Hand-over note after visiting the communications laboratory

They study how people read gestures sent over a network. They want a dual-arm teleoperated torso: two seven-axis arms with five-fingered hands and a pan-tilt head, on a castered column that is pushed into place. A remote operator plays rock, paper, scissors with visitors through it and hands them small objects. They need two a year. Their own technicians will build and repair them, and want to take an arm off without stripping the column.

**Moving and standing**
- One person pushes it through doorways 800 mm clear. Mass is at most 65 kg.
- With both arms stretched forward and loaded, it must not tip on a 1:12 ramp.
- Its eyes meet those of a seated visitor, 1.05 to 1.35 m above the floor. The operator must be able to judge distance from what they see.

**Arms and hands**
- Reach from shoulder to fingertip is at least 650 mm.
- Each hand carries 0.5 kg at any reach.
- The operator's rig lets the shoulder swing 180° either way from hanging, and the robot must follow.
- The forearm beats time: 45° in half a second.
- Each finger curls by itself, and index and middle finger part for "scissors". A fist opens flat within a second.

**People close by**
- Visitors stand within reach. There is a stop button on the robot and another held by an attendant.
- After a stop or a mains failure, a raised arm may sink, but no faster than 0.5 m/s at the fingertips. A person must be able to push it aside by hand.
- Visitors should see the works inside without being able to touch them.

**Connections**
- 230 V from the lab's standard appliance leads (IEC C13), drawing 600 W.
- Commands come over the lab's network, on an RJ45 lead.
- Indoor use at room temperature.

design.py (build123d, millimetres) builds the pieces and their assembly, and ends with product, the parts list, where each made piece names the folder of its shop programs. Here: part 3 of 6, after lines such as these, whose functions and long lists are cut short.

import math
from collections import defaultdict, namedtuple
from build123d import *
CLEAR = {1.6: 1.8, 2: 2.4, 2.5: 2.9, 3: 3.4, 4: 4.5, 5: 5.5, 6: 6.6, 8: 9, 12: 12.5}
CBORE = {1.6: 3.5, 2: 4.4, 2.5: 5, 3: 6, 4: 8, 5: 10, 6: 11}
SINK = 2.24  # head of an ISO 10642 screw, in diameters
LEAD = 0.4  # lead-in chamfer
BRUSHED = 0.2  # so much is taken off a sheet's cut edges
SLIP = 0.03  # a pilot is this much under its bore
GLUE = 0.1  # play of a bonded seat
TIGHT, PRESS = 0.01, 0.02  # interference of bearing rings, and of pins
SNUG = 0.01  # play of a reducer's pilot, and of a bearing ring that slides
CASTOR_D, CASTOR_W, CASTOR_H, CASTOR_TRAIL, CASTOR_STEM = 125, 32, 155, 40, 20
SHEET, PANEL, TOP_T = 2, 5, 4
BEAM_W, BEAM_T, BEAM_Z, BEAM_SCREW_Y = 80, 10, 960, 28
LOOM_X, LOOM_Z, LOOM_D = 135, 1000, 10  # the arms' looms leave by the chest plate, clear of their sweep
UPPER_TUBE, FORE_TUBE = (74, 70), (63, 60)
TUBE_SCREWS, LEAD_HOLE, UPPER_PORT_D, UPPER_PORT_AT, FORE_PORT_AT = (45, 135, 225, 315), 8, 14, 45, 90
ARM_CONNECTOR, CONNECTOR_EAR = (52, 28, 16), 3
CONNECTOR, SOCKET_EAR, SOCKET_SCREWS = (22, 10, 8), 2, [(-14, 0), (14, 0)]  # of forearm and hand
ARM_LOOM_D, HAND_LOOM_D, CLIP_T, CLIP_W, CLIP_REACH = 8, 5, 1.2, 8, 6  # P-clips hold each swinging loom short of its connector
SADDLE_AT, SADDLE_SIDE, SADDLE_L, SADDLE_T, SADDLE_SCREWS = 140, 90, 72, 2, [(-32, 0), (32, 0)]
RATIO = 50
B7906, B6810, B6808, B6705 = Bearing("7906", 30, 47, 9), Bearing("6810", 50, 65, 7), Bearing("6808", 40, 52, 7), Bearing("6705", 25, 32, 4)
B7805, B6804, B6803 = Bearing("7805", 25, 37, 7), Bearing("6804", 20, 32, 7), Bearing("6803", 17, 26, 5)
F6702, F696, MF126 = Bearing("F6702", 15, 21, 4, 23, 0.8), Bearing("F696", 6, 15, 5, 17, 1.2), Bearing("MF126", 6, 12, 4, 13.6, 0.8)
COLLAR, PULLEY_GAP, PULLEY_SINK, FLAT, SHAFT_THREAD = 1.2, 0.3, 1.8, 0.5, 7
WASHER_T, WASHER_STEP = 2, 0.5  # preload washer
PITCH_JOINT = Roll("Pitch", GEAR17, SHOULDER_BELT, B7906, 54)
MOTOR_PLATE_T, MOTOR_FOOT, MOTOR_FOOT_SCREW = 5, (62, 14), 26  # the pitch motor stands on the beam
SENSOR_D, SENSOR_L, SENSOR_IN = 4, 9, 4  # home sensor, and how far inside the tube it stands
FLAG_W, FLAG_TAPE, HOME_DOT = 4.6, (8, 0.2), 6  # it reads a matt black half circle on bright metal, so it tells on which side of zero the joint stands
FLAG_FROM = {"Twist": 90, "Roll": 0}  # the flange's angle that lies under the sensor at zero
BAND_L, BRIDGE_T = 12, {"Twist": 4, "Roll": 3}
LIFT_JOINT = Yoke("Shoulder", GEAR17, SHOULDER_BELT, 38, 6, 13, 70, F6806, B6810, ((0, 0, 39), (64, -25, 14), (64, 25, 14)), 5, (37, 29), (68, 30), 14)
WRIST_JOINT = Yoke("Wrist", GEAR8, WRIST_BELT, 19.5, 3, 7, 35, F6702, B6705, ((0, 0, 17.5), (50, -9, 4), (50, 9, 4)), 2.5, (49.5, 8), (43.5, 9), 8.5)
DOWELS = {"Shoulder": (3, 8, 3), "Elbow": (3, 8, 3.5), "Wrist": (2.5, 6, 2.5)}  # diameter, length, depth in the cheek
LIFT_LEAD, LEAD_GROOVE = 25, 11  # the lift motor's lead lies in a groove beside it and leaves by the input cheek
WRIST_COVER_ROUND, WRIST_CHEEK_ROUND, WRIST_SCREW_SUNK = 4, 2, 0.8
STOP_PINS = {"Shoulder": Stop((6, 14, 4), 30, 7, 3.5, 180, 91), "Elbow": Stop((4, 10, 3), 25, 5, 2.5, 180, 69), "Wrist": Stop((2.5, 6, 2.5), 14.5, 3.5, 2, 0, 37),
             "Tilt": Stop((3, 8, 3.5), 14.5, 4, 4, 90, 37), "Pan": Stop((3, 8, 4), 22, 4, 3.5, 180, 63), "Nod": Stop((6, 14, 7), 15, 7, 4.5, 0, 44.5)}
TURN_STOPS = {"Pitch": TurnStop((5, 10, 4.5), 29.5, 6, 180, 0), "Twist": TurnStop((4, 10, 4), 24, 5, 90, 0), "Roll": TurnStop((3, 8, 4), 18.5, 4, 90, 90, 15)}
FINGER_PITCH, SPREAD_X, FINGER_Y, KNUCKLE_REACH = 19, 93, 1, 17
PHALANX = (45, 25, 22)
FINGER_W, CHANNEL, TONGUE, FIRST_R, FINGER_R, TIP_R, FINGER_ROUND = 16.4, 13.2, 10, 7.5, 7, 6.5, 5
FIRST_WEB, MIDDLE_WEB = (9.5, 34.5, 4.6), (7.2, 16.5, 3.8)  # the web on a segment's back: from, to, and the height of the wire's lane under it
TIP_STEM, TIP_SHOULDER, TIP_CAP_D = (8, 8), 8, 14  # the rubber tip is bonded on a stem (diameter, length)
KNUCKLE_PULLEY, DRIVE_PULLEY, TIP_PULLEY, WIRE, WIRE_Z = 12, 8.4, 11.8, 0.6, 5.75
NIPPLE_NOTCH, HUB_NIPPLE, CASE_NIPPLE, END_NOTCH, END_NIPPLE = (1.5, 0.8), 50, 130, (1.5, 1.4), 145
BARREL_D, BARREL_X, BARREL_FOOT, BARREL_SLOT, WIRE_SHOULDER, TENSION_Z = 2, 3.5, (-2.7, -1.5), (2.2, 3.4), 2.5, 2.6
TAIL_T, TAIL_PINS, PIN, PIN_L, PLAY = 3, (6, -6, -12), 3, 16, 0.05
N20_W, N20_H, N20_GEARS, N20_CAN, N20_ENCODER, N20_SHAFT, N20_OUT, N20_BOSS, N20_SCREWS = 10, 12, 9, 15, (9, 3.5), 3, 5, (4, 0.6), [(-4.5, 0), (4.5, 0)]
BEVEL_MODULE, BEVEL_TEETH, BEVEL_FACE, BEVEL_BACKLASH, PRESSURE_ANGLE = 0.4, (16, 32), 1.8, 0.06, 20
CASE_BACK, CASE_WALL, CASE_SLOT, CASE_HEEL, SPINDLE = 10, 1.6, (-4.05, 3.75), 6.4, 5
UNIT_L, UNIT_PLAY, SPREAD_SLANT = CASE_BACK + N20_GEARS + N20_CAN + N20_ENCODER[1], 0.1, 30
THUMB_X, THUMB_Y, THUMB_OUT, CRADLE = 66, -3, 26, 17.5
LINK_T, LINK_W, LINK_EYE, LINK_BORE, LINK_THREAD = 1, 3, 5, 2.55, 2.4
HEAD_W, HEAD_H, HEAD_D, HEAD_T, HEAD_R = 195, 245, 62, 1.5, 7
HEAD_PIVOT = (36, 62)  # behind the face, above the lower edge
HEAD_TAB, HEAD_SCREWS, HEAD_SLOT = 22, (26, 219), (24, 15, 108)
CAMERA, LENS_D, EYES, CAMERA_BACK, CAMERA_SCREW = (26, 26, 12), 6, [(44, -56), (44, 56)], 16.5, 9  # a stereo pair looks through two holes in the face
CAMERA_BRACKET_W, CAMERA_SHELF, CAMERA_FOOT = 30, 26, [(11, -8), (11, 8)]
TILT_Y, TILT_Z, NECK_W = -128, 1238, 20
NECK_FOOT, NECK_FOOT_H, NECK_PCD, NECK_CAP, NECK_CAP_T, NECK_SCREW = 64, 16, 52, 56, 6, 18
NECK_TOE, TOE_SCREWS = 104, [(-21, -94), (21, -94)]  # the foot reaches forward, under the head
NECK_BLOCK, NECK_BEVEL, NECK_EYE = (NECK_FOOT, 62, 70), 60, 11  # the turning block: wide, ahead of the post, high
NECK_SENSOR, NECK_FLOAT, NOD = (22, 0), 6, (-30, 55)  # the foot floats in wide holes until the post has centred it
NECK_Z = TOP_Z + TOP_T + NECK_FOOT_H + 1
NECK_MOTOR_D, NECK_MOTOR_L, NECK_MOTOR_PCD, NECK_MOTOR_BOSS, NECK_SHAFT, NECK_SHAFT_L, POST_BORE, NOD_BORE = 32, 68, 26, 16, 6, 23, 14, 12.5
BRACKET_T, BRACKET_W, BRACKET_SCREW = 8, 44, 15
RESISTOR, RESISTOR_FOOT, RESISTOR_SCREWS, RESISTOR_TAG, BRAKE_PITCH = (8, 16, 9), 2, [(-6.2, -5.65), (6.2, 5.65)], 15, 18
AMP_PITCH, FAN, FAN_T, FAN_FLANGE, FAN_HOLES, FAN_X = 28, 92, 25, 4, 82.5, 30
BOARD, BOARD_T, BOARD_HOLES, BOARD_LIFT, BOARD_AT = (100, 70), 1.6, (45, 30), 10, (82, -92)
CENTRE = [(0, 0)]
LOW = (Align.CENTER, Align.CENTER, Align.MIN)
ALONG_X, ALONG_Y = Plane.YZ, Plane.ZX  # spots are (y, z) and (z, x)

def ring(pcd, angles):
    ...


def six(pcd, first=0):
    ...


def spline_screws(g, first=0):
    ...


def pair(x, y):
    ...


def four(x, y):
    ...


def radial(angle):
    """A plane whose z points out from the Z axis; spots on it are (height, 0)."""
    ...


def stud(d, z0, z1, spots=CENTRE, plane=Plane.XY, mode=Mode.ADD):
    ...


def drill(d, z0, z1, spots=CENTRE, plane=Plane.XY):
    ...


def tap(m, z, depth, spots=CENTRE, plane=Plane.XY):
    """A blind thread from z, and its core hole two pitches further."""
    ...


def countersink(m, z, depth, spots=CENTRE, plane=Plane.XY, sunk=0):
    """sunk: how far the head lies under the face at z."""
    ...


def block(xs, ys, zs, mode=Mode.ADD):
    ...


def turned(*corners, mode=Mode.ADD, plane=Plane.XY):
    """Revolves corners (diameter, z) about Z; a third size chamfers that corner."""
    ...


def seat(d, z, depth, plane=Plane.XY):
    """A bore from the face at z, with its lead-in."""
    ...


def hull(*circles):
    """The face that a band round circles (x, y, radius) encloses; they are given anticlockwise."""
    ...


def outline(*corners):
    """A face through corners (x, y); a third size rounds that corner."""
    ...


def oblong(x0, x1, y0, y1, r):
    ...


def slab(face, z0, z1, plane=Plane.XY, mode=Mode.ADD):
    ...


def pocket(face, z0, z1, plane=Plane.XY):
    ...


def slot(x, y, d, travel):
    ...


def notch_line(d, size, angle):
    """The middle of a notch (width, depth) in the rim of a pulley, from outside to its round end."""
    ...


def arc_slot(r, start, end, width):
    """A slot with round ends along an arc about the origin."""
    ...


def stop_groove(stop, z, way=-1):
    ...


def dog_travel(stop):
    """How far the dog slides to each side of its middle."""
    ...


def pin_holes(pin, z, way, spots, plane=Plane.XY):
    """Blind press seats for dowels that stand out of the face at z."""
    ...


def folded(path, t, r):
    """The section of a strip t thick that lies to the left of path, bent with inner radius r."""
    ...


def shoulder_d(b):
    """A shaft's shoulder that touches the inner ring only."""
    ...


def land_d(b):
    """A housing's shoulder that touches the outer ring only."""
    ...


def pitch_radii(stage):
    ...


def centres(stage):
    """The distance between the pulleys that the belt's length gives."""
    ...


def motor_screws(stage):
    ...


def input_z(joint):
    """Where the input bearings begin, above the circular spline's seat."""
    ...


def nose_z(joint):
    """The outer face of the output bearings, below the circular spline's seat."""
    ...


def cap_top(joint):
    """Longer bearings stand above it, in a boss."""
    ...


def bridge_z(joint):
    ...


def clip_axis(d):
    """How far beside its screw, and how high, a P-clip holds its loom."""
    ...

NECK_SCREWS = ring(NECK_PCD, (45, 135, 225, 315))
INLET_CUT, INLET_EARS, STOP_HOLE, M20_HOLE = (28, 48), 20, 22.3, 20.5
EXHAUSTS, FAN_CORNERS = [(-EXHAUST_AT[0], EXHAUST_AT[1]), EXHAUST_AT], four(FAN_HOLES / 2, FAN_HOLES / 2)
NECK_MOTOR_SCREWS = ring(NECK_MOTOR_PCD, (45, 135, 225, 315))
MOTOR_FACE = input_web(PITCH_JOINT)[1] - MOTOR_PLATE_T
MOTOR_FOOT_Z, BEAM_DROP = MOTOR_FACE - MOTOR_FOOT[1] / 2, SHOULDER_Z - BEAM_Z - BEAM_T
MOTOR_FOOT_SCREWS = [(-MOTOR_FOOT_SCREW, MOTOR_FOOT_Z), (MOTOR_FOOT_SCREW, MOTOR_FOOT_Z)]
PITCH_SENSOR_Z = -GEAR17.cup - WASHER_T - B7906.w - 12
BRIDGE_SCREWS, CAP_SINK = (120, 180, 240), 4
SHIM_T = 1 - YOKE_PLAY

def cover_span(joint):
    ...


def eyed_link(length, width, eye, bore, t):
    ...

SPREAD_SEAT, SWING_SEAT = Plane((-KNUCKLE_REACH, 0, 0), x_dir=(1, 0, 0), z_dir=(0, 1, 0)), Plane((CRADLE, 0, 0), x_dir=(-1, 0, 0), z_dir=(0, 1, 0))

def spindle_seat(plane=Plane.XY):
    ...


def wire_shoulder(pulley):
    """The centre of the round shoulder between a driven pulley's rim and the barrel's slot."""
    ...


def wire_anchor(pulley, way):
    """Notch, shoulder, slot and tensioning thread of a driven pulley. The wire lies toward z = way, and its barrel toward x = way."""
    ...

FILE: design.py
def make_fingertip():
    half, (stem, long) = CHANNEL / 2 - 0.1, TIP_STEM
    with BuildPart() as tip:
        slab(hull((0, 0, TIP_R), (TIP_SHOULDER - 1, 1 - TONGUE / 2, 1), (TIP_SHOULDER - 1, TONGUE / 2 - 1, 1)), -TONGUE / 2, TONGUE / 2)
        stud(TIP_PULLEY, -half, half)
        stud(stem, TIP_SHOULDER, TIP_SHOULDER + long, CENTRE, ALONG_X)
        wire_anchor(TIP_PULLEY, -1)
        drill(PIN - PRESS, -half, half)
    return tip.part


def make_thumb_cradle():
    """A cross link: one pair of ears is keyed to the turn drive, along z, and the other to the swing drive, along y."""
    half, gap, inner = FINGER_W / 2, MIDDLE_WEB[0], CHANNEL / 2
    with BuildPart() as cradle:
        slab(hull((0, 0, TIP_R - 1), (CRADLE / 2, 0, half), (2 * CRADLE, 0, half), (CRADLE / 2, 0, half)), -half, half)
        slab(hull((0, CRADLE, TIP_R - 1), (0, CRADLE / 2, half), (0, -CRADLE, half), (0, CRADLE / 2, half)), -half, half, ALONG_Y, Mode.INTERSECT)
        pocket(oblong(-inner, inner, -20, gap, 1.6), -20, 20, ALONG_Y)
        pocket(oblong(CRADLE - gap, 2 * CRADLE, -inner, inner, 1.6), -20, 20)
        spindle_seat()
        spindle_seat(SWING_SEAT)
    return cradle.part


INDEX_LINK = math.hypot(2 * FINGER_PITCH, TAIL_PINS[0] - TAIL_PINS[1])
LITTLE_LINK = math.hypot(FINGER_PITCH, TAIL_PINS[1] - TAIL_PINS[2])


def spread_link(length):
    return eyed_link(length, LINK_W, LINK_EYE, LINK_BORE, LINK_T)


def make_index_link():
    return spread_link(INDEX_LINK)


def make_little_link():
    return spread_link(LITTLE_LINK)


def make_hand_driver_board():
    with BuildPart() as board:
        Box(*BOARD, BOARD_T, align=LOW)
        drill(3.2, 0, BOARD_T, four(*BOARD_HOLES))
    return board.part

# ---------------------------------------------------------------- neck and head

def make_neck_foot():
    b, top, w = B6804, NECK_FOOT_H, NECK_FOOT / 2
    with BuildPart() as foot:
        slab(oblong(-w, w, -NECK_TOE, w, 4), 0, top)
        drill(land_d(b), 0, top)
        seat(b.od, top, -b.w)
        drill(CLEAR[5], 0, top, TOE_SCREWS)
        tap(4, 0, 9, NECK_SCREWS)
        drill(SENSOR_D + GLUE, 0, top, [NECK_SENSOR])
        drill(LEAD_HOLE + 3, 0, 1.5, [NECK_SENSOR])  # room for its lead's grommet
        stop_groove(STOP_PINS["Pan"], top)
    return foot.part


POST_FOOT = BEAM_Z + BEAM_T + 1 - NECK_Z
NECK_ARM_SCREWS = [(0, -NECK_SCREW), (0, NECK_SCREW)]


def make_neck_post():
    """z = 0 is the underside of its cap."""
    b, stop = B6804, STOP_PINS["Pan"]
    with BuildPart() as post:
        turned((0, POST_FOOT), (b.d - 0.5, POST_FOOT, 1), (b.d - 0.5, -b.w - 2), (b.d + TIGHT, -b.w - 1.75), (b.d + TIGHT, -1), (shoulder_d(b), -1), (shoulder_d(b), 0), (NECK_CAP, 0, LEAD), (NECK_CAP, NECK_CAP_T, 1), (0, NECK_CAP_T))
        drill(NECK_SHAFT, POST_FOOT, POST_FOOT + POST_BORE)
        drill(4, 0, b.d, [(POST_FOOT + 6, 0)], radial(90))
        countersink(4, 0, NECK_CAP_T, NECK_ARM_SCREWS)
        drill(stop.pin[0] - PRESS, 0, NECK_CAP_T, ring(2 * stop.r, [stop.middle]))
    return post.part


NECK_REACH = (TILT_Y, TILT_Z - NECK_Z - NECK_CAP_T)
NECK_ROOT = (-45, 42)  # of the tongue
NOD_PIN = [(NECK_REACH[0] + x, NECK_REACH[1] + y) for x, y in ring(2 * STOP_PINS["Nod"].r, [-sum(NOD) / 2])]


def make_neck_arm():
    """A block that hoods the post's cap, and a tongue that reaches into the head; x runs to the rear and y up from the cap."""
    (x, y), (w, ahead, high) = NECK_REACH, NECK_BLOCK
    with BuildPart() as arm:
        slab(outline((-ahead, -NECK_CAP_T, 2), (w / 2, -NECK_CAP_T, 2), (w / 2, high - NECK_BEVEL, 4), (w / 2 - NECK_BEVEL, high, 4), (-ahead, high, 2)), -w / 2, w / 2)
        slab(hull((x, y, NECK_EYE), (*NECK_ROOT, NECK_EYE)), -NECK_W / 2, NECK_W / 2)
        fillet([edge for edge in arm.edges().filter_by(Axis.Z) if edge.is_interior], 6.2)
        drill(NECK_CAP + 0.4, -NECK_CAP_T, 0, CENTRE, ALONG_Y)
        drill(NECK_SHAFT, NECK_W / 2 - NOD_BORE, NECK_W, [(x, y)])  # the motor's shaft slides in; the idler's dowel is pressed in from the other side
        drill(NECK_SHAFT - PRESS, -NECK_W, NECK_W / 2 - NOD_BORE, [(x, y)])
        pin_holes(STOP_PINS["Nod"].pin, -NECK_W / 2, 1, NOD_PIN)
        tap(4, 0, 9, NECK_ARM_SCREWS, ALONG_Y)
        drill(4, x - NECK_EYE, x, [(y, 4)], ALONG_X)
    return arm.part


BRACKET_FOOT = HEAD_D - HEAD_PIVOT[0] - HEAD_T  # from the tilt axis to the inside of the back


def tilt_bracket(motor):
    """x runs to the head's back."""
    w = BRACKET_W / 2
    with BuildPart() as bracket:
        slab(hull((0, 0, 18 if motor else 11), (BRACKET_FOOT - 1, 1 - w, 1), (BRACKET_FOOT - 1, w - 1, 1)), 0, BRACKET_T)
        tap(4, BRACKET_FOOT, -8, [(y, BRACKET_T / 2) for y in (-BRACKET_SCREW, BRACKET_SCREW)], ALONG_X)
        if motor:
            drill(NECK_MOTOR_BOSS, 0, BRACKET_T)
            drill(CLEAR[3], 0, BRACKET_T, NECK_MOTOR_SCREWS)
            drill(CBORE[3], 0, 4, NECK_MOTOR_SCREWS)
        else:
            drill(MF126.od - TIGHT, 0, BRACKET_T)
            stop_groove(STOP_PINS["Nod"], BRACKET_T)
    return bracket.part


def make_tilt_motor_bracket():
    return tilt_bracket(True)


def make_tilt_bearing_bracket():
    return tilt_bracket(False)


BRACKET_X = NECK_W / 2 + 3
HEAD_SCREW_Y = HEAD_D - HEAD_TAB + 8


def make_head_face(brushed=BRUSHED):
    """The face lies on y = 0 and its lower edge on z = 0."""
    w = HEAD_W / 2
    with BuildPart() as face:
        slab(folded([(-w, HEAD_D), (-w, 0), (w, 0), (w, HEAD_D)], HEAD_T, HEAD_R), 0, HEAD_H)
        if brushed:
            chamfer(face.edges() - face.edges().filter_by(Axis.Z) + face.edges().filter_by(Axis.Z).group_by(Axis.Y)[-1], brushed)
        drill(CLEAR[3], -w, w, [(HEAD_SCREW_Y, z) for z in HEAD_SCREWS], ALONG_X)
        drill(LENS_D + 1, 0, HEAD_T, EYES, ALONG_Y)
    return face.part


CLINCH_HOLE = 4.2
HEAD_LEADS = [(HEAD_PIVOT[1] + 48, x) for x in (42, -42)]


def make_head_back(brushed=BRUSHED):
    w, t, front = HEAD_W / 2 - HEAD_T, HEAD_T, HEAD_T + 0.3
    edge = w - 0.3
    with BuildPart() as back:
        slab(folded([(front, 0), (HEAD_D, 0), (HEAD_D, HEAD_H), (front, HEAD_H)], t, t), -edge, edge, ALONG_X)
        slab(outline((-edge, front, HEAD_R), (edge, front, HEAD_R), (edge, HEAD_D), (-edge, HEAD_D)), 0, HEAD_H, mode=Mode.INTERSECT)
        if brushed:
            chamfer(back.edges() - back.edges().filter_by(Axis.X) + back.edges().filter_by(Axis.X).group_by(Axis.Y)[0], brushed)
        for z in HEAD_SCREWS:  # tabs for the face's screws, with their bend reliefs
            for x in (-w, w):
                block((x - 2 * t - 1, x + 2 * t + 1), (HEAD_D - t, HEAD_D), (z - 17, z + 17), Mode.SUBTRACT)
            slab(folded([(w, HEAD_D - HEAD_TAB), (w, HEAD_D), (-w, HEAD_D), (-w, HEAD_D - HEAD_TAB)], t, t), z - 15, z + 15)
        drill(CLINCH_HOLE, -w, w, [(HEAD_SCREW_Y, z) for z in HEAD_SCREWS], ALONG_X)
        pocket(oblong(HEAD_SLOT[1], HEAD_SLOT[2], -HEAD_SLOT[0] / 2, HEAD_SLOT[0] / 2, 3), HEAD_D - t, HEAD_D, ALONG_Y)
        drill(CLEAR[4], HEAD_D - t, HEAD_D, [(HEAD_PIVOT[1] + z, x) for z, x in four(BRACKET_SCREW, BRACKET_X + BRACKET_T / 2)], ALONG_Y)
        drill(LEAD_HOLE, HEAD_D - t, HEAD_D, HEAD_LEADS, ALONG_Y)
        drill(CLEAR[3], HEAD_D - t, HEAD_D, [(z, eye + x) for _, eye in EYES for z, x in CAMERA_FOOT], ALONG_Y)
    return back.part


def make_camera_bracket():
    """Stands on the head's back, and reaches under the tilt motor to a camera."""
    wall, behind, eye = HEAD_D - HEAD_T, CAMERA_BACK + SHEET, EYES[0][0]
    with BuildPart() as bracket:
        slab(folded([(wall, 2 * SHEET), (wall, CAMERA_SHELF), (behind, CAMERA_SHELF), (behind, eye + CAMERA[1] / 2)], SHEET, SHEET), -CAMERA_BRACKET_W / 2, CAMERA_BRACKET_W / 2, ALONG_X)
        drill(CLINCH_HOLE, wall - SHEET, wall, CAMERA_FOOT, ALONG_Y)
        drill(CLEAR[2], CAMERA_BACK, behind, pair(eye, CAMERA_SCREW), ALONG_Y)
    return bracket.part


# ---------------------------------------------------------------- bought parts

HEADS = {1.6: (3, 1.6, 1.5), 2: (3.8, 2, 1.5), 2.5: (4.5, 2.5, 2), 3: (5.5, 3, 2.5), 4: (7, 4, 3), 5: (8.5, 5, 4), 6: (10, 6, 5), 8: (13, 8, 6)}  # across, high, key
NUTS = {3: (5.5, 2.4), 4: (7, 3.2), 12: (18, 10.8), 20: (24, 4), 22: (28, 4)}


def hexagon(across, z0, z1, mode=Mode.ADD):
    with BuildSketch(Plane.XY.offset(z0)) as sketch:
        RegularPolygon(across / 2, 6, major_radius=False)
    extrude(sketch.sketch, z1 - z0, mode=mode)


def make_screw(kind, m, length):
    d, high, key = HEADS[m]
    tip = [(0, -length), (m, -length, 0.12 * m)]
    with BuildPart() as screw:
        if kind == "Cap":
            turned(*tip, (m, 0), (d, 0), (d, high, 0.08 * m), (0, high))
        elif kind == "Countersunk":
            high = 0
            turned(*tip, (m, (1 - SINK) * m / 2), (SINK * m, 0), (0, 0))
        elif kind == "Set":
            high, key = 0, m / 2
            turned(*tip, (m, 0), (0, 0))
        else:
            high, brim = 0.55 * m, (2.3 if kind == "Flange" else 1.9) * m
            turned(*tip, (m, 0), (brim, 0), (brim, 0.08 * m), (1.7 * m, 0.24 * m), (1.02 * m, high), (0, high))
        hexagon(key * (1 if kind in ("Cap", "Set") else 0.8), high - 0.45 * m, high, Mode.SUBTRACT)
    return screw.part


def make_shoulder_screw(m, thread, d, length):
    """z = 0 is where its shoulder seats."""
    with BuildPart() as screw:
        turned((0, -thread), (m, -thread, 0.2), (m, 0), (d, 0), (d, length), (1.5 * d, length), (1.5 * d, length + 1.3, 0.2), (0, length + 1.3))
        hexagon(1.5, length + 0.3, length + 1.3, Mode.SUBTRACT)
    return screw.part


def make_nut(m):
    with BuildPart() as nut:
        hexagon(NUTS[m][0], 0, NUTS[m][1])
        drill(m, 0, NUTS[m][1])
    return nut.part


def make_dowel(d, length):
    with BuildPart() as pin:
        turned((0, 0), (d, 0, 0.1 * d), (d, length, 0.1 * d), (0, length))
    return pin.part


def make_clinch_nut():
    with BuildPart() as nut:
        turned((3, -0.9), (CLINCH_HOLE, -0.9), (CLINCH_HOLE, 0), (6.3, 0), (6.3, 1.5), (3, 1.5))
    return nut.part


def make_standoff():
    with BuildPart() as standoff:
        turned((3, 0), (CLINCH_HOLE, 0), (CLINCH_HOLE, SHEET + BOARD_LIFT), (3, SHEET + BOARD_LIFT))
    return standoff.part


def raceway(b, play=0):
    """The inner ring's outside diameter, and the corners of its groove."""
    race, deep = b.d + 0.32 * (b.od - b.d) + play, (b.od - b.d) / 20
    return race, [(race, b.w / 2 - deep), (race - 2 * deep, b.w / 2), (race, b.w / 2 + deep)]


def make_bearing_inner(b):
    race, groove = raceway(b)
    with BuildPart() as inner:
        turned((b.d, 0, 0.2), (race, 0), *groove, (race, b.w), (b.d, b.w, 0.2))
    return inner.part


def make_bearing_outer(b):
    """With its balls and shields; a flange lies at z = 0."""
    (race, balls), shield = raceway(b, 0.1), b.od - 0.3 * (b.od - b.d)
    rim = [(b.rim_d, 0), (b.rim_d, b.rim_t), (b.od, b.rim_t)] if b.rim_d else [(b.od, 0, 0.2)]
    with BuildPart() as outer:
        turned((race, 0.3), (shield, 0.3), (shield, 0), *rim, (b.od, b.w, 0.2), (shield, b.w), (shield, b.w - 0.3), (race, b.w - 0.3), *balls[::-1])
    return outer.part


def make_circular_spline(g):
    with BuildPart() as spline:
        turned((g.pd + 0.06, 0), (g.od, 0, 0.3), (g.od, g.w, 0.3), (g.pd + 0.06, g.w))
        drill({2: 2.2, 2.5: 2.9, 3: 3.5}[g.m], 0, g.w, spline_screws(g))
    return spline.part


def make_flexspline(g):
    d, t, low = 0.993 * g.pd, 0.012 * g.pd, -g.cup
    with BuildPart() as cup:
        turned((g.bore, low), (g.boss, low), (g.boss, low + t / 2), (d - t, low + t / 2, 3 * t), (d - t, -t), (d, 0), (d, g.w), (d - 3 * t, g.w), (d - 3 * t, low + 1.5 * t, 2.5 * t),
               (g.boss, low + 1.5 * t), (g.boss, low + g.boss_t), (g.bore, low + g.boss_t))
        drill({17: 5.5, 14: 4.5, 11: 2.4, 8: 2.2}[g.size], low, low + g.boss_t, six(g.boss_pcd))
    return cup.part


def make_wave_generator(g):
    top, d = g.w - 0.3, 0.95 * g.pd
    with BuildPart() as plug:
        turned((g.shaft, 0), (d, 0), (d, top), (0.88 * g.pd, top), (0.88 * g.pd, top - 1), (0.76 * g.pd, top - 1), (0.76 * g.pd, top), (g.hub, top), (g.hub, g.w + g.proud), (g.shaft, g.w + g.proud))
        for angle in (0, 90):
            drill(g.set_m, 0, g.hub / 2, [(g.w + g.proud / 2, 0)], radial(angle))
    return plug.part


def flat_bore(d, z0, z1, mode, plane=Plane.XY):
    """A shaft or a bore with its flat toward +x."""
    with BuildSketch(plane.offset(z0)) as sketch:
        Circle(d / 2)
        with Locations((d - FLAT, 0)):
            Rectangle(d, d, mode=Mode.SUBTRACT)
    extrude(sketch.sketch, z1 - z0, mode=mode)


def make_motor(motor):
    """Its face lies on z = 0."""
    back, end = -motor.can, -motor.can - motor.encoder
    with BuildPart() as case:
        turned((0, end), (motor.d - 2, end, 0.5), (motor.d - 2, back), (motor.d, back), (motor.d, 0, 0.4), (motor.boss, 0), (motor.boss, 1.5), (motor.shaft + 0.1, 1.5),
               (motor.shaft + 0.1, -7), (0.6 * motor.d, -7), (0.6 * motor.d, back + 7), (0, back + 7))
        drill(motor.m, -6, 0, ring(motor.pcd, motor.holes))
    return case.part


def make_rotor(motor):
    low, d = 7.1 - motor.can, 0.6 * motor.d - 0.8
    with BuildPart() as rotor:
        turned((0, low), (d, low), (d, -7.1), (motor.shaft, -7.1), (motor.shaft, 2), (0, 2))
        flat_bore(motor.shaft, 2, motor.out, Mode.ADD)
    return rotor.part


def tooth_form(pitch):
    """Pitch line to the pulley's rim, depth of a groove, and its half widths at the mouth and the root."""
    return 0.127 * pitch, 0.38 * pitch, 0.33 * pitch, 0.2 * pitch


def make_pulley(stage, large):
    n, high = stage.large if large else stage.small, stage.width + 1
    line, deep, mouth, root = tooth_form(stage.pitch)
    r = n * stage.pitch / math.tau - line
    form = [(r, -mouth), (r - deep, -root), (r - deep, root), (r, mouth)]
    with BuildPart() as pulley:
        slab(Face(Wire.make_polygon([(q * math.cos(k * math.tau / n + w / r), q * math.sin(k * math.tau / n + w / r)) for k in range(n) for q, w in form])), 0, high)
        if large:
            stud(shoulder_d(MF126), -PULLEY_GAP, 0)
            drill(7.5, high - PULLEY_SINK, high)
        else:
            stud(2 * r + 1.4 * stage.pitch, -0.5, 0)
            stud(2 * r + 1.4 * stage.pitch, high, high + 0.5)
            drill(2, 0, r, [(high / 2, 0)], radial(0))  # set screw, on the shaft's flat
        flat_bore(MF126.d if large else stage.motor.shaft + SLIP, -1, high + 1, Mode.SUBTRACT)
    return pulley.part


def make_belt(stage):
    """Round the input pulley at the origin and the motor's on +x."""
    (big, small), c = pitch_radii(stage), centres(stage)
    line, deep, mouth, root = tooth_form(stage.pitch)
    a = math.acos((big - small) / c)
    wrap, run, back = big * (math.pi - a), c * math.sin(a), 0.19 * stage.pitch

    def on(s, out):  # s along the pitch line from the far side of the input pulley
        if s <= wrap:
            t = math.pi - s / big
            return (big + out) * math.cos(t), (big + out) * math.sin(t)
        if s <= wrap + run:
            return (big + out) * math.cos(a) + (s - wrap) * math.sin(a), (big + out) * math.sin(a) - (s - wrap) * math.cos(a)
        t = a - (s - wrap - run) / small
        return c + (small + out) * math.cos(t), (small + out) * math.sin(t)

    form = [(-mouth + 0.08, -line), (-root + 0.08, 0.05 - line - deep), (root - 0.08, 0.05 - line - deep), (mouth - 0.08, -line)]
    half = [on(k * stage.pitch + s, out) for k in range(stage.teeth // 2 + 1) for s, out in form][2:-2]
    with BuildPart() as belt:
        slab(hull((0, 0, big + back), (c, 0, small + back)), 0.5, stage.width + 0.5)
        pocket(Face(Wire.make_polygon(half + [(x, -y) for x, y in half[::-1]])), 0, stage.width + 1)
    return belt.part


def make_finger_wire(first, second, apart):
    """A figure of eight round two pulleys, whose two runs pass side by side."""
    r0, r1, half = (first + WIRE) / 2, (second + WIRE) / 2, WIRE + 0.05
    a = math.degrees(math.acos((r0 + r1) / apart))
    with BuildPart() as wire:
        slab(arc_slot(r0, a, 360 - a, WIRE), -half, half)
        slab(Pos(apart, 0) * arc_slot(r1, a - 180, 180 - a, WIRE), -half, half)
        for way in (-1, 1):
            (x, y), = ring(2, [way * a])
            slab(hull((r0 * x, r0 * y, WIRE / 2 - 0.01), (apart - r1 * x, -r1 * y, WIRE / 2 - 0.01)), way * (half - WIRE), way * half)
    return wire.part


def make_wire_nipple():
    """The part of it that lies under the wire, about its pulley's axis."""
    with BuildPart() as nipple:
        stud(NIPPLE_NOTCH[0], -WIRE, WIRE, notch_line(DRIVE_PULLEY, NIPPLE_NOTCH, 0)[1:])
        stud(DRIVE_PULLEY, -WIRE, WIRE, mode=Mode.INTERSECT)
    return nipple.part


def make_wire_end_nipple():
    with BuildPart() as nipple:
        stud(END_NOTCH[1], -WIRE, WIRE)
    return nipple.part


def make_wire_barrel():
    """With the wire's end on its way over the shoulder; about the driven pulley's axis."""
    (x, y), d = wire_shoulder(KNUCKLE_PULLEY), WIRE - 0.04
    r, run = WIRE_SHOULDER + WIRE / 2, (WIRE_Z - WIRE / 2, WIRE_Z + WIRE / 2)
    with BuildPart() as barrel:
        stud(BARREL_D, BARREL_FOOT[0], CHANNEL / 2 - 0.2, [(BARREL_X, 0)])
        slab(hull((BARREL_X, 0, d / 2 - 0.01), (x + r, y, d / 2 - 0.01)), *run)
        slab(Pos(x, y) * arc_slot(r, -85, 0, d), *run)
    return barrel.part


def make_finger_motor():
    """Its face lies on z = 0, and its flats toward y."""
    (d, long), back = N20_ENCODER, -N20_GEARS - N20_CAN
    with BuildPart() as case:
        stud(N20_H, back, -N20_GEARS)
        block((-N20_H, N20_H), (-N20_W / 2, N20_W / 2), (back, 0), Mode.INTERSECT)
        slab(oblong(-N20_H / 2, N20_H / 2, -N20_W / 2, N20_W / 2, 0.5), -N20_GEARS, 0)
        stud(d, back - long, back)
        stud(N20_BOSS[0], 0, N20_BOSS[1])
        drill(N20_SHAFT + SLIP, -6, N20_BOSS[1])
        drill(5.2, -3.05, -1.95)
        drill(1.6, -2.5, 0, N20_SCREWS)
    return case.part


def make_finger_motor_shaft():
    with BuildPart() as shaft:
        turned((0, -5.9), (N20_SHAFT, -5.9), (N20_SHAFT, -3), (5, -3), (5, -2), (N20_SHAFT, -2), (N20_SHAFT, 1), (0, 1))
        flat_bore(N20_SHAFT, 1, N20_OUT, Mode.ADD)
    return shaft.part


def bevel_gear(teeth, mate, back):
    """Its cones meet at the origin, and its back lies at z = back."""
    m, cone, alpha = BEVEL_MODULE, math.atan2(teeth, mate), math.radians(PRESSURE_ANGLE)
    toe, spur = 1 - 2 * BEVEL_FACE / (m * math.hypot(teeth, mate)), m * teeth / 2 / math.cos(cone)
    on_heel = lambda h, share=1: (share * (m * teeth + 2 * h * math.cos(cone)), share * (m * mate / 2 - h * math.sin(cone)))
    involute = lambda r: math.tan(a := math.acos(min(1, spur * math.cos(alpha) / r))) - a
    gap = lambda h: (spur + h) * ((math.pi * m + BEVEL_BACKLASH) / 4 / spur + involute(spur + h) - involute(spur))
    flank = [Vector(on_heel(h * m)[0] / 2, gap(h * m), on_heel(h * m)[1]) for h in (-1.25, 0, 1.1)]
    section = flank + [Vector(p.X, -p.Y, p.Z) for p in flank[::-1]]
    root = on_heel(-1.4 * m, toe)
    turned((0, root[1]), root, on_heel(m, toe), on_heel(m), on_heel(-1.4 * m), (on_heel(-1.4 * m)[0], back), (0, back))
    with PolarLocations(0, teeth):
        add(Solid.make_loft([Wire.make_polygon([p * share for p in section]) for share in (toe - 0.1, 1.1)], ruled=True), mode=Mode.SUBTRACT)


def make_bevel_pinion():
    back = CASE_BACK - CASE_WALL - UNIT_PLAY
    with BuildPart() as pinion:
        bevel_gear(*BEVEL_TEETH, back - 1.6)
        stud(4.6, back - 1.6, back)
        flat_bore(N20_SHAFT + SLIP, 0, back, Mode.SUBTRACT)
    return pinion.part


def make_bevel_wheel():
    with BuildPart() as wheel:
        bevel_gear(*BEVEL_TEETH[::-1], -CASE_SLOT[0] - PLAY)
        stud(7.5, PLAY - CASE_SLOT[1], 3)
        flat_bore(SPINDLE + SLIP, -TONGUE, TONGUE, Mode.SUBTRACT)
    return wheel.part


def make_rubber_tip():
    """Its mouth lies on z = 0."""
    long = PHALANX[2] - TIP_SHOULDER
    with BuildPart() as tip:
        Cylinder(TIP_CAP_D / 2, long, align=LOW)
        fillet(tip.edges().sort_by(Axis.Z)[-1], TIP_CAP_D / 2 - 0.2)
        fillet(tip.edges().sort_by(Axis.Z)[0], 0.8)
        drill(TIP_STEM[0] + GLUE, 0, TIP_STEM[1] + GLUE)
    return tip.part


def make_neck_motor():
    with BuildPart() as case:
        turned((0, -NECK_MOTOR_L), (NECK_MOTOR_D - 4, -NECK_MOTOR_L, 0.5), (NECK_MOTOR_D - 4, -30), (NECK_MOTOR_D, -30), (NECK_MOTOR_D, 0, 0.4), (NECK_MOTOR_BOSS, 0), (NECK_MOTOR_BOSS, 2),
               (NECK_SHAFT + 0.05, 2), (NECK_SHAFT + 0.05, -8), (14.2, -8), (14.2, -12.2), (0, -12.2))
        drill(3, -7, 0, NECK_MOTOR_SCREWS)
    return case.part


def make_neck_motor_shaft():
    with BuildPart() as shaft:
        turned((0, -12.1), (14, -12.1), (14, -8.1), (NECK_SHAFT, -8.1), (NECK_SHAFT, 4), (0, 4))
        flat_bore(NECK_SHAFT, 4, NECK_SHAFT_L, Mode.ADD)
    return shaft.part


def make_camera():
    """Its back lies on z = 0."""
    w, h, deep = CAMERA
    with BuildPart() as camera:
        slab(oblong(-w / 2, w / 2, -h / 2, h / 2, 2), 0, deep)
        stud(LENS_D, deep, CAMERA_BACK - 0.2)
        drill(2, 0, 4, pair(0, CAMERA_SCREW))
    return camera.part


def make_home_sensor():
    with BuildPart() as sensor:
        Cylinder(SENSOR_D / 2, SENSOR_L, align=LOW)
    return sensor.part


def make_home_flag():
    """Black tape round half of the pitch shaft."""
    d, (w, t) = B7906.d - SNUG, FLAG_TAPE
    with BuildPart() as tape:
        stud(d + 2 * t, -w / 2, w / 2)
        drill(d, -w, w)
        block((-d, d), (-d, 0), (-w, w), Mode.SUBTRACT)
    return tape.part


def make_home_dot():
    """The black mark under the neck post's cap."""
    with BuildPart() as dot:
        stud(HOME_DOT, -FLAG_TAPE[1], 0)
    return dot.part


AXLE_Z, FORK_IN, FORK_SHEET = CASTOR_D / 2 - CASTOR_H, 18, 2.5


def make_castor_head():
    with BuildPart() as head:
        turned((0, -9.9), (17, -9.9), (17, -7.9), (12, -7.9), (12, -5), (50, -5), (50, 0, 2), (12, 0), (12, CASTOR_STEM, 1), (0, CASTOR_STEM))
    return head.part


def make_castor_fork():
    top, out = -5.1, FORK_IN + FORK_SHEET
    leg = hull((-21, top - 3, 3), (CASTOR_TRAIL - 4, AXLE_Z, 13), (CASTOR_TRAIL + 12, top - 22, 6), (24, top - 3, 3))
    pedal = [(20, top - 7), (60, top - 13), (82, top - 28), (96, top - 24), (103, top - 36)]
    with BuildPart() as fork:
        stud(50, top - FORK_SHEET, top)
        for y in (-out, FORK_IN):
            slab(leg, y, y + FORK_SHEET, Plane.XZ)
        slab(folded(pedal, FORK_SHEET, 3), -FORK_IN, FORK_IN, Plane.XZ)
        slab(folded([(67, top - 17), (86, top - 12), (89, top + 3)], FORK_SHEET, 3), -12, 12, Plane.XZ)  # the brake's release tab
        stud(8, -out, out, [(CASTOR_TRAIL, AXLE_Z)], Plane.XZ)
        for y in (-out - 4, out):
            stud(14, y, y + 4, [(CASTOR_TRAIL, AXLE_Z)], Plane.XZ)
        drill(12.1, top - FORK_SHEET, top)
    return fork.part


def make_castor_hub():
    w, rim = CASTOR_W / 2, 0.7 * CASTOR_D
    with BuildPart() as hub:
        turned((8.1, 0.2 - FORK_IN), (26, 0.2 - FORK_IN), (rim - 8, 4 - w), (rim, 2 - w), (rim, w - 2), (rim - 8, w - 4), (26, FORK_IN - 0.2), (8.1, FORK_IN - 0.2))
    return hub.part


def make_castor_tyre():
    with BuildPart() as tyre:
        Cylinder(CASTOR_D / 2, CASTOR_W)
        fillet(tyre.edges().filter_by(GeomType.CIRCLE), 0.35 * CASTOR_W)
        Hole(0.35 * CASTOR_D)
    return tyre.part


TERMINAL = 14  # depth of the step in which a unit's terminals stand


def make_case(case, ribs=0):
    """An enclosed unit with its terminals on a step at the rear and tapped holes beneath."""
    w, d = case.w / 2, case.d / 2
    with BuildPart() as unit:
        block((-w, w), (-d, d), (0, case.h))
        block((-w, w), (d - TERMINAL, d), (case.h / 2, case.h), Mode.SUBTRACT)
        for k in range(ribs):
            z = case.h * (k + 1) / (ribs + 1)
            block((4 - w, w - 4), (-d, 3 - d), (z - 2, z + 2), Mode.SUBTRACT)
        drill(case.m, 0, 8, four(case.hx, case.hy))
    return unit.part


def make_brake_resistor():
    """In a ribbed aluminium case with two feet; its tags point along y."""
    w, long, high = RESISTOR
    with BuildPart() as resistor:
        block((-w / 2, w / 2), (-long / 2, long / 2), (0, high))
        for x, y in RESISTOR_SCREWS:
            slab(hull((0, y, 2.2), (x, y, 2.2)), 0, RESISTOR_FOOT)
        stud(2, -RESISTOR_TAG, RESISTOR_TAG, [(high / 2, 0)], ALONG_Y)
        drill(CLEAR[2], 0, RESISTOR_FOOT, RESISTOR_SCREWS)
    return resistor.part


def make_fan():
    with BuildPart() as fan:
        for z in (0, FAN_T - FAN_FLANGE):
            slab(oblong(-FAN / 2, FAN / 2, -FAN / 2, FAN / 2, 4), z, z + FAN_FLANGE)
        stud(FAN - 0.4, 0, FAN_T)
        drill(FAN - 4, 0, FAN_T)
        stud(36, 2, FAN_T)
        with Locations((0, 0, FAN_T - 1.5)):
            Box(FAN - 2, 4, 3)
            Box(4, FAN - 2, 3)
        with Locations(*[Rot(0, 0, k * 360 / 7) * Pos(29, 0, 11) * Rot(35, 0, 0) for k in range(7)]):
            Box(26, 20, 1.5)
        drill(4.3, 0, FAN_T, FAN_CORNERS)
    return fan.part


def make_mains_inlet():
    """z = 0 is the panel's outer face."""
    w, h = INLET_CUT[0] / 2 - 0.3, INLET_CUT[1] / 2 - 0.3
    with BuildPart() as inlet:
        slab(oblong(-INLET_EARS - 5, INLET_EARS + 5, -h - 3, h + 3, 4), 0, 2.5)
        slab(oblong(-w, w, -h, h, 2), -28, 0)
        block((-11, 11), (-21, -5), (-14, 2.5), Mode.SUBTRACT)
        block((-10, 10), (7, 20), (2.5, 6))
        drill(CLEAR[3], 0, 2.5, four(INLET_EARS, 0))
    return inlet.part


def make_stop_button():
    with BuildPart() as button:
        turned((0, -48), (20, -48), (20, -14), (22, -14), (22, 0), (30, 0), (30, 10), (18, 10), (18, 17), (40, 17), (40, 27, 4), (0, 29))
    return button.part


def make_reset_button():
    with BuildPart() as button:
        turned((0, -40), (20, -40), (20, -14), (22, -14), (22, 0), (29, 0), (29, 10, 1), (23, 10), (23, 9), (0, 9))
    return button.part


def make_remote_stop_socket():
    with BuildPart() as socket:
        turned((0, -22), (17, -22), (17, -12), (20, -12), (20, 0), (25, 0), (25, 3), (20, 3), (20, 12, 1), (15, 12), (15, 2), (0, 2))
    return socket.part


def make_network_socket():
    with BuildPart() as socket:
        turned((0, -30), (18, -30), (18, -12), (20, -12), (20, 0), (26, 0), (26, 4, 1), (0, 4))
        block((-6, 6), (-4, 4), (-10, 4), Mode.SUBTRACT)
    return socket.part


def make_grommet(hole, t, grip=None):
    """For a wall from z = 0 to t; a strain relief bush closes on a cable or bundle of diameter grip."""
    bore, brim = grip or hole - 3, hole + 2.6
    barb = hole + 1.2 if grip else brim
    with BuildPart() as grommet:
        turned((bore, -1.2), (barb, -1.2, 0.5), (barb, 0), (hole, 0), (hole, t), (brim, t), (brim, t + 1.2, 0.5), (bore, t + 1.2))
    return grommet.part


def make_cable_gland():
    """With its seal and dome nut; z = 0 lies on the wall."""
    with BuildPart() as gland:
        turned((0, -10), (20, -10, 0.7), (20, 0), (24, 0), (24, 1), (20, 1), (20, 7), (23, 7), (23, 26, 3), (0, 26))
        hexagon(24, 1, 6)
        hexagon(24, 7, 17)
        drill(LOOM_D, -10, 26)
    return gland.part


LUG_T = 0.8


def make_earth_lug():
    with BuildPart() as lug:
        slab(hull((0, 0, 4), (-12, 0, 2)), 0, LUG_T)
        block((-14, -8), (-2, 2), (0, 4))
        drill(4.3, 0, LUG_T)
    return lug.part


def make_earth_lock_washer():
    with BuildPart() as washer:
        stud(8, 0, LUG_T)
        drill(4.3, 0, LUG_T)
        drill(1.2, 0, LUG_T, ring(8, range(0, 360, 40)))
    return washer.part


def make_cable_clip(d):
    """Its screw stands at the origin, and the loom runs along y."""
    (x, z), w = clip_axis(d), CLIP_W / 2
    with BuildPart() as clip:
        slab(outline((-w, -w, 3), (x, -w), (x, w), (-w, w, 3)), 0, 2 * CLIP_T)
        stud(d + 2 * CLIP_T - 0.1, -w, w, [(z, x)], ALONG_Y)
        drill(d, -w, w, [(z, x)], ALONG_Y)
        drill(CLEAR[3], 0, 2 * CLIP_T)
    return clip.part


def connector_body(size):
    """Plug and socket, mated."""
    block((-size[0] / 2, size[0] / 2), (-size[1] / 2, size[1] / 2), (0, size[2]))
    block((-2, 2), (-size[1], size[1]), (size[2] - 1, size[2]), Mode.SUBTRACT)


def make_connector():
    with BuildPart() as plug:
        connector_body(CONNECTOR)
        slab(hull(*[(x, y, 2.5) for x, y in SOCKET_SCREWS]), 0, SOCKET_EAR)
        drill(CLEAR[2], 0, SOCKET_EAR, SOCKET_SCREWS)
    return plug.part


def make_arm_connector():
    with BuildPart() as plug:
        connector_body(ARM_CONNECTOR)
        slab(slot(0, 0, 8, SADDLE_L - 8), 0, CONNECTOR_EAR)
        drill(CLEAR[3], 0, CONNECTOR_EAR, SADDLE_SCREWS)
    return plug.part


# ---------------------------------------------------------------- layout: where each copy stands, on which body, and how it goes in

PLACES, BODIES = defaultdict(list), defaultdict(list, frame=[])
JOINS, JOINTS, STOPS, COUPLES, FOLLOWERS, LOOPS, DRIVES, TOOLS, CABLES = [], [], [], [], [], [], [], [], []
X, Y, Z = Vector(1, 0, 0), Vector(0, 1, 0), Vector(0, 0, 1)
WORLD, OVER = Location(), Rot(180, 0, 0)
SIDES = {1: "left", -1: "right"}
FRAMES = {}  # of the links that carry cables


def axes(x, z, origin=(0, 0, 0)):
    return Plane(origin, x_dir=x, z_dir=z).location


def point(frame, *at):
    return [round(v, 4) for v in (frame * Pos(*at)).position]


def way(frame, direction):
    return [round(v, 6) for v in (frame * Pos(Vector(direction).normalized())).position - frame.position]


def put(piece, place, body="frame"):
    PLACES[piece].append(place)
    BODIES[body].append(name := f"{piece}-{len(PLACES[piece])}")
    return name


def go(copies, frame, direction, travel=100):
    return {"put": [copies] if isinstance(copies, str) else list(copies), "from": way(frame, direction), "travel": travel}


def go_by(copies, frame, *moves):
    return {"put": copies, "path": [[round(Vector(move).length * v, 3) for v in way(frame, move)] for move in moves]}


def first(copy):
    return {"put": [copy] if isinstance(copy, str) else list(copy)}


def group(name, steps, frame, direction, travel=100):
    return [{"group": name, "steps": steps}, go("@" + name, frame, direction, travel)]


def join(a, b, how="press"):
    JOINS.append([a, b, how])


def screws(kind, m, length, frame, spots, z, body="frame", up=1, sunk=0, dry=False):
    """Screws with their heads at z, on the side up. dry: without thread lock, which would craze plastics or part an earth."""
    turn, lock = Location() if up > 0 else OVER, "" if dry else ", thread lock"
    return go([put(f"{kind} screw M{m}x{length}{lock}", frame * Pos(x, y, z) * turn, body) for x, y in spots], frame, up * Z, length + sunk + 5)

def nuts(m, frame, spots, z, kind=""):
    return go([put(f"Nut M{m}{kind}", frame * Pos(x, y, z)) for x, y in spots], frame, Z, 2 * m + 10)


def dowels(pin, frame, spots, z, piece, body, up=1, kind="Dowel"):
    """Pressed into piece; they stand out of its face at z, on the side up."""
    d, length, proud = pin
    pins = [put(f"{kind} {d}x{length}", frame * Pos(x, y, z + up * proud - length * (up > 0)), body) for x, y in spots]
    JOINS.extend([copy, piece, "press"] for copy in pins)
    return go(pins, frame, up * Z, 20)


def bearing(b, place, inner, outer, shaft=None, housing=None):
    """The two rings, each on its body; they are pressed on the shaft or into the housing that is named."""
    rings = [put(f"Bearing {b.name} inner ring", place, inner), put(f"Bearing {b.name} outer ring", place, outer)]
    JOINS.extend([part, mate, "press"] for part, mate in zip(rings, (shaft, housing)) if mate)
    return rings


def grommet(hole, t, place, body="frame", grip=None):
    """With grip it is a bush that holds a swinging cable, so that a pull stops there."""
    name = f"Relief bush {hole}x{t} for {grip}" if grip else f"Grommet {hole}x{t}"
    return go(put(name, place, body), place, Z, 20)


def clipped(d, place, body, length, dry=False):
    """A P-clip with its screw."""
    return [go(put(f"Cable clip {d}", place, body), place, Z, 20), screws("Button", 3, length, place, CENTRE, 2 * CLIP_T, body, dry=dry)]


def connected(place, body, length):
    """A connector with the screws in its ears."""
    return [go(put("Connector", place, body), place, Z, 20), screws("Cap", 2, length, place, SOCKET_SCREWS, SOCKET_EAR, body)]


def hinge(name, on, moves, frame, direction=Z, limits=None, now=0):
    JOINTS.append({"name": name, "type": "hinge", "on": on, "moves": moves, "at": point(frame, 0, 0, 0), "axis": way(frame, direction)})
    if limits:
        JOINTS[-1]["range"] = [round(v - now, 2) for v in limits]


def end_stops(name, stop, pin_step, groove):
    middle = sum(next(joint for joint in JOINTS if joint["name"] == name)["range"]) / 2
    STOPS.extend({"joint": name, "at": middle + end * stop.swing, "between": [*pin_step["put"], groove]} for end in (-1, 1))


def drive(joint, by, rated, peak, speed):
    DRIVES.append({"joint": joint, "by": by, "rated": rated, "peak": peak, "speed": speed})


def gear_set(g, spline_frame, cup_frame, spline_body, cup_body, washer=0):
    """The flexspline with its screws, and the circular spline."""
    cup = put(f"Flexspline {g.size}", cup_frame, cup_body)
    length = 2 * math.ceil((g.boss_t + washer + 1.4 * g.boss_m) / 2)
    steps = [go(cup, cup_frame, Z, 45), screws("Cap", g.boss_m, length, cup_frame, six(g.boss_pcd), g.boss_t - g.cup, cup_body, sunk=g.cup + 2 * g.w)]
    spline = put(f"Circular spline {g.size}", spline_frame, spline_body)
    return cup, spline, steps + [go(spline, spline_frame, Z, 40)]


def input_train(name, kind, joint, frame, body, follows, ratio, output, face, rating):
    """Wave generator, input shaft, belt and motor. face: the plane that the motor stands on, and the side of it that the motor is on."""
    g, stage, motor, z = joint.gear, joint.stage, joint.stage.motor, input_z(joint)
    shaft_body, rotor_body = f"{name} input", f"{name} rotor"
    wave, shaft = put(f"Wave generator {g.size}", frame, shaft_body), put(f"{kind} input shaft", frame, shaft_body)
    grub = {3: 4, 2: 3}[g.set_m]
    inner, outer = bearing(stage.bearing, frame * Pos(0, 0, z), shaft_body, body), bearing(stage.bearing, frame * Pos(0, 0, z + stage.span) * OVER, shaft_body, body)
    unit = [first(wave), go(shaft, frame, Z, 20), *[screws("Set", g.set_m, grub, frame * radial(a).location, [(g.w + g.proud / 2, 0)], g.shaft / 2 + grub, shaft_body) for a in (0, 90)], go(inner, frame, Z, 35)]
    if stage.bearing is F696:
        unit.append(go(put("Input spacer", frame * Pos(0, 0, z + F696.w), shaft_body), frame, Z, 30))
    wheels = frame * Pos(0, 0, z + stage.span + PULLEY_GAP)
    large, small = put(f"{stage.name} input pulley", wheels, shaft_body), put(f"{stage.name} motor pulley", wheels * Pos(centres(stage), 0, 0), rotor_body)
    belt = put(f"{stage.name} belt", wheels, body)
    seat_z, plate, side = face
    stand = frame * Pos(centres(stage), 0, seat_z) * (OVER if side > 0 else Location())
    case, rotor = put(f"{motor.name} motor", stand, body), put(f"{motor.name} motor rotor", stand, rotor_body)
    fixing = ("Button", 3, 2 * math.ceil(plate / 2) + 4) if motor.m == 3 else ("Cap", 2, 6)
    mount = [go([case, rotor], frame, side * Z, 30), screws(*fixing, frame, motor_screws(stage), seat_z - side * plate, body, -side), go(small, frame, -side * Z, 20)]
    flat, (line, deep, _, _) = motor.shaft / 2 - FLAT, tooth_form(stage.pitch)
    lock = math.floor(pitch_radii(stage)[1] - line - deep - flat)  # it ends under the teeth
    mount.append(screws("Set", 2, lock, wheels * Pos(centres(stage), 0, 0) * radial(0).location, [((stage.width + 1) / 2, 0)], flat + lock, rotor_body))
    pulley = [go(outer, frame, Z, 25), go(large, frame, Z, 20), screws("Flange", 3, 6, wheels, CENTRE, stage.width + 1 - PULLEY_SINK, shaft_body)]
    hinge(shaft_body, body, shaft_body, frame)
    hinge(rotor_body, body, rotor_body, frame * Pos(centres(stage), 0, 0))
    COUPLES.append({"follows": shaft_body, "drive": follows, "ratio": ratio, "between": [wave, output], "unit": True})
    COUPLES.append({"follows": rotor_body, "drive": shaft_body, "between": [small, large], "belt": belt})
    drive(name, [case, rotor], *rating)
    slip_on = {"put": [belt], "in_place": "wound"}  # it is endless: hung on the motor pulley, it slides onto the flangeless input pulley
    return group(f"{name} wave generator", unit, frame, Z, 45), mount, pulley, slip_on


def roll_joint(name, joint, frame, turn, fixed, moving, shaft, rating):
    """Gives the steps from the output shaft, which is there, to the input pulley, then those of the motor, and those that are left. turn: the output's frame."""
    g, b, nose, top = joint.gear, joint.bearing, nose_z(joint), cap_top(joint)
    housing, in_chest = put(f"{joint.name} housing", frame, fixed), joint is PITCH_JOINT
    outer, inner = bearing(b, frame * Pos(0, 0, nose), moving, fixed, shaft), bearing(b, frame * Pos(0, 0, -g.cup - WASHER_T - b.w), moving, fixed, housing=housing)
    stop, sense = TURN_STOPS[joint.name], round(Vector(JOINTS[-1]["axis"]).dot(Vector(way(frame, Z))))
    pin, slider = dowels(stop.pin, turn, ring(2 * stop.r, [stop.pin_at]), nose - 1, shaft, moving), f"{name} dog"
    dog, travel = put(f"{joint.name} stop dog", frame * Pos(0, 0, nose) * Rot(0, 0, stop.dog_at), slider), dog_travel(stop)
    into_pocket = go(dog, frame, -Z, 20)
    hinge(slider, fixed, slider, frame * Pos(0, 0, nose), Z, (-travel, travel))
    end_stops(name, stop, into_pocket, housing)
    STOPS.extend({"joint": slider, "at": round(end * travel, 2), "between": [dog, housing]} for end in (-1, 1))
    FOLLOWERS.append({"joint": slider, "between": [dog, *pin["put"]], "pushed": True})
    steps = [pin, go(outer, frame, Z, 90)]
    if in_chest:
        join(flag := put("Home flag", turn * Pos(0, 0, PITCH_SENSOR_Z), moving), shaft, "glue")
        steps.append({"put": [flag], "in_place": "wound"})
    else:
        join(flag := put(f"{joint.name} flag", turn * Pos(0, 0, nose - 1) * Rot(0, 0, FLAG_FROM[joint.name]), moving), shaft, "glue")
        steps.append(go(flag, frame, Z, 40))
    steps += [*group(f"{name} housing", [first(housing), go(inner, frame, Z, 50), into_pocket], frame, Z, 110), go(put(f"{joint.name} preload washer", turn * Pos(0, 0, -g.cup - WASHER_T), moving), frame, Z, 45)]
    cup, _, gears = gear_set(g, frame * Rot(0, 0, 30), turn, fixed, moving, WASHER_T + WASHER_STEP)
    face = (MOTOR_FACE, MOTOR_PLATE_T, -1) if in_chest else (bridge_z(joint) + BRIDGE_T[joint.name], BRIDGE_T[joint.name], 1)
    wave, mount, pulley, belt = input_train(name, joint.name, joint, frame, fixed, name, -RATIO * sense, cup, face, rating)
    steps += [*gears, *wave, go(put(f"{joint.name} cap", frame, fixed), frame, Z, 30), screws("Cap", g.m, 20, frame, spline_screws(g, 30), top - CAP_SINK, fixed), *pulley]
    if in_chest:
        join(sensor := put("Home sensor", frame * radial(180).location * Pos(PITCH_SENSOR_Z, 0, b.d / 2 + 2)), housing, "glue")
        motor = group(f"{name} motor", [first(put("Pitch motor plate", frame)), *mount], WORLD, Z, 200)
        return [*steps, go(sensor, frame, -X, 30)], [*motor, screws("Cap", 4, 12, frame * ALONG_X.location, MOTOR_FOOT_SCREWS, BEAM_DROP - MOTOR_PLATE_T, up=-1)], [belt]
    bore = {"Twist": UPPER_TUBE, "Roll": FORE_TUBE}[joint.name][1]
    join(sensor := put("Home sensor", frame * Pos(SENSOR_IN - bore / 2, 0, nose), fixed), housing, "glue")
    motor = group(f"{name} motor", [first(put(f"{joint.name} motor bridge", frame, fixed)), *mount, belt], frame, Z, 30)
    return [*steps, go(sensor, frame, Z, 70)], motor, [screws("Cap", g.m, {3: 20, 2.5: 16}[g.m], frame, ring(g.pcd, BRIDGE_SCREWS), face[0], fixed)]


def yoke_joint(name, joint, frame, barrel_frame, yoke, barrel, barrel_copy, block_copy, rating, on_barrel=(), stop_at=0, cover=None):
    """Stacked from the output cheek up. on_barrel: the steps of what the barrel brings with it."""
    g, half, t, kind = joint.gear, joint.half, joint.cheek, joint.name
    barrel_moves = JOINTS[-1]["on"] == yoke
    sense = round(Vector(JOINTS[-1]["axis"]).dot(Vector(way(frame, Z)))) * (1 if barrel_moves else -1)
    seat_at = Pos(0, 0, joint.seat)
    front, rear = put(f"{kind} output cheek", frame, yoke), put(f"{kind} input cheek", frame, yoke)
    pins = [dowels(DOWELS[kind], frame, pair(*joint.dowel), up * half, block_copy, yoke, up) for up in (-1, 1)]
    stop = STOP_PINS[kind]
    stop_pin = dowels(stop.pin, barrel_frame, ring(2 * stop.r, [stop_at]), 1 - half, barrel_copy, barrel, -1)
    end_stops(name, stop, stop_pin, front)
    put_barrel = group(f"{name} barrel", [first(barrel_copy), stop_pin, *on_barrel], frame, Z)
    cup, spline, gears = gear_set(g, barrel_frame * seat_at * Rot(0, 0, 30), frame * seat_at, barrel, yoke)
    gears.append(screws("Cap", g.m, 4 * int(g.m), barrel_frame, spline_screws(g, 30), joint.seat + g.w, barrel))
    wave, mount, pulley, belt = input_train(name, kind, joint, frame * seat_at, yoke, name, (RATIO + 1) * sense, spline if barrel_moves else cup, (half - joint.seat, t, -1), rating)
    short, long = {5: (16, 30), 4: (12, 25), 2.5: (10, 18)}[joint.m]
    if joint is LIFT_JOINT:
        mount.append(grommet(LEAD_HOLE, t, frame * Pos(centres(joint.stage), LIFT_LEAD, half), yoke))
    return [first(front), go(bearing(joint.front, frame * Pos(0, 0, 1 - half), yoke, barrel, front), frame, Z, 40), *put_barrel, *gears, *wave,
            go(bearing(joint.rear, frame * Pos(0, 0, half - 1 - joint.rear.w), yoke, barrel, housing=barrel_copy), frame, Z, 40),
            go(put(f"{kind} shim", frame * Pos(0, 0, half - SHIM_T), yoke), frame, Z, 40), *group(f"{name} block", [first(block_copy), *pins], frame, Z),
            screws("Countersunk", joint.m, short, frame, pair(*joint.screw), -half - t, yoke, -1), *group(f"{name} motor", [first(rear), *mount], frame, Z), *pulley, belt,
            go(put(cover or f"{kind} belt cover", frame, yoke), frame, Z, 30), screws("Countersunk", joint.m, long, frame, pair(*joint.screw), cover_span(joint)[1] - WRIST_SCREW_SUNK * (joint is WRIST_JOINT), yoke)]


FINGER_RATING = (0.2, 0.54, 200)  # the gear motor's 0.11 N m at 0.25 A, and 0.3 N m stalled at 0.6 A, x 2 x 0.9; 70 rpm / 2
CURL, SPREAD, THUMB_TURN, THUMB_SWING = (0, 100), (0, 12), (0, 90), (20, 90)
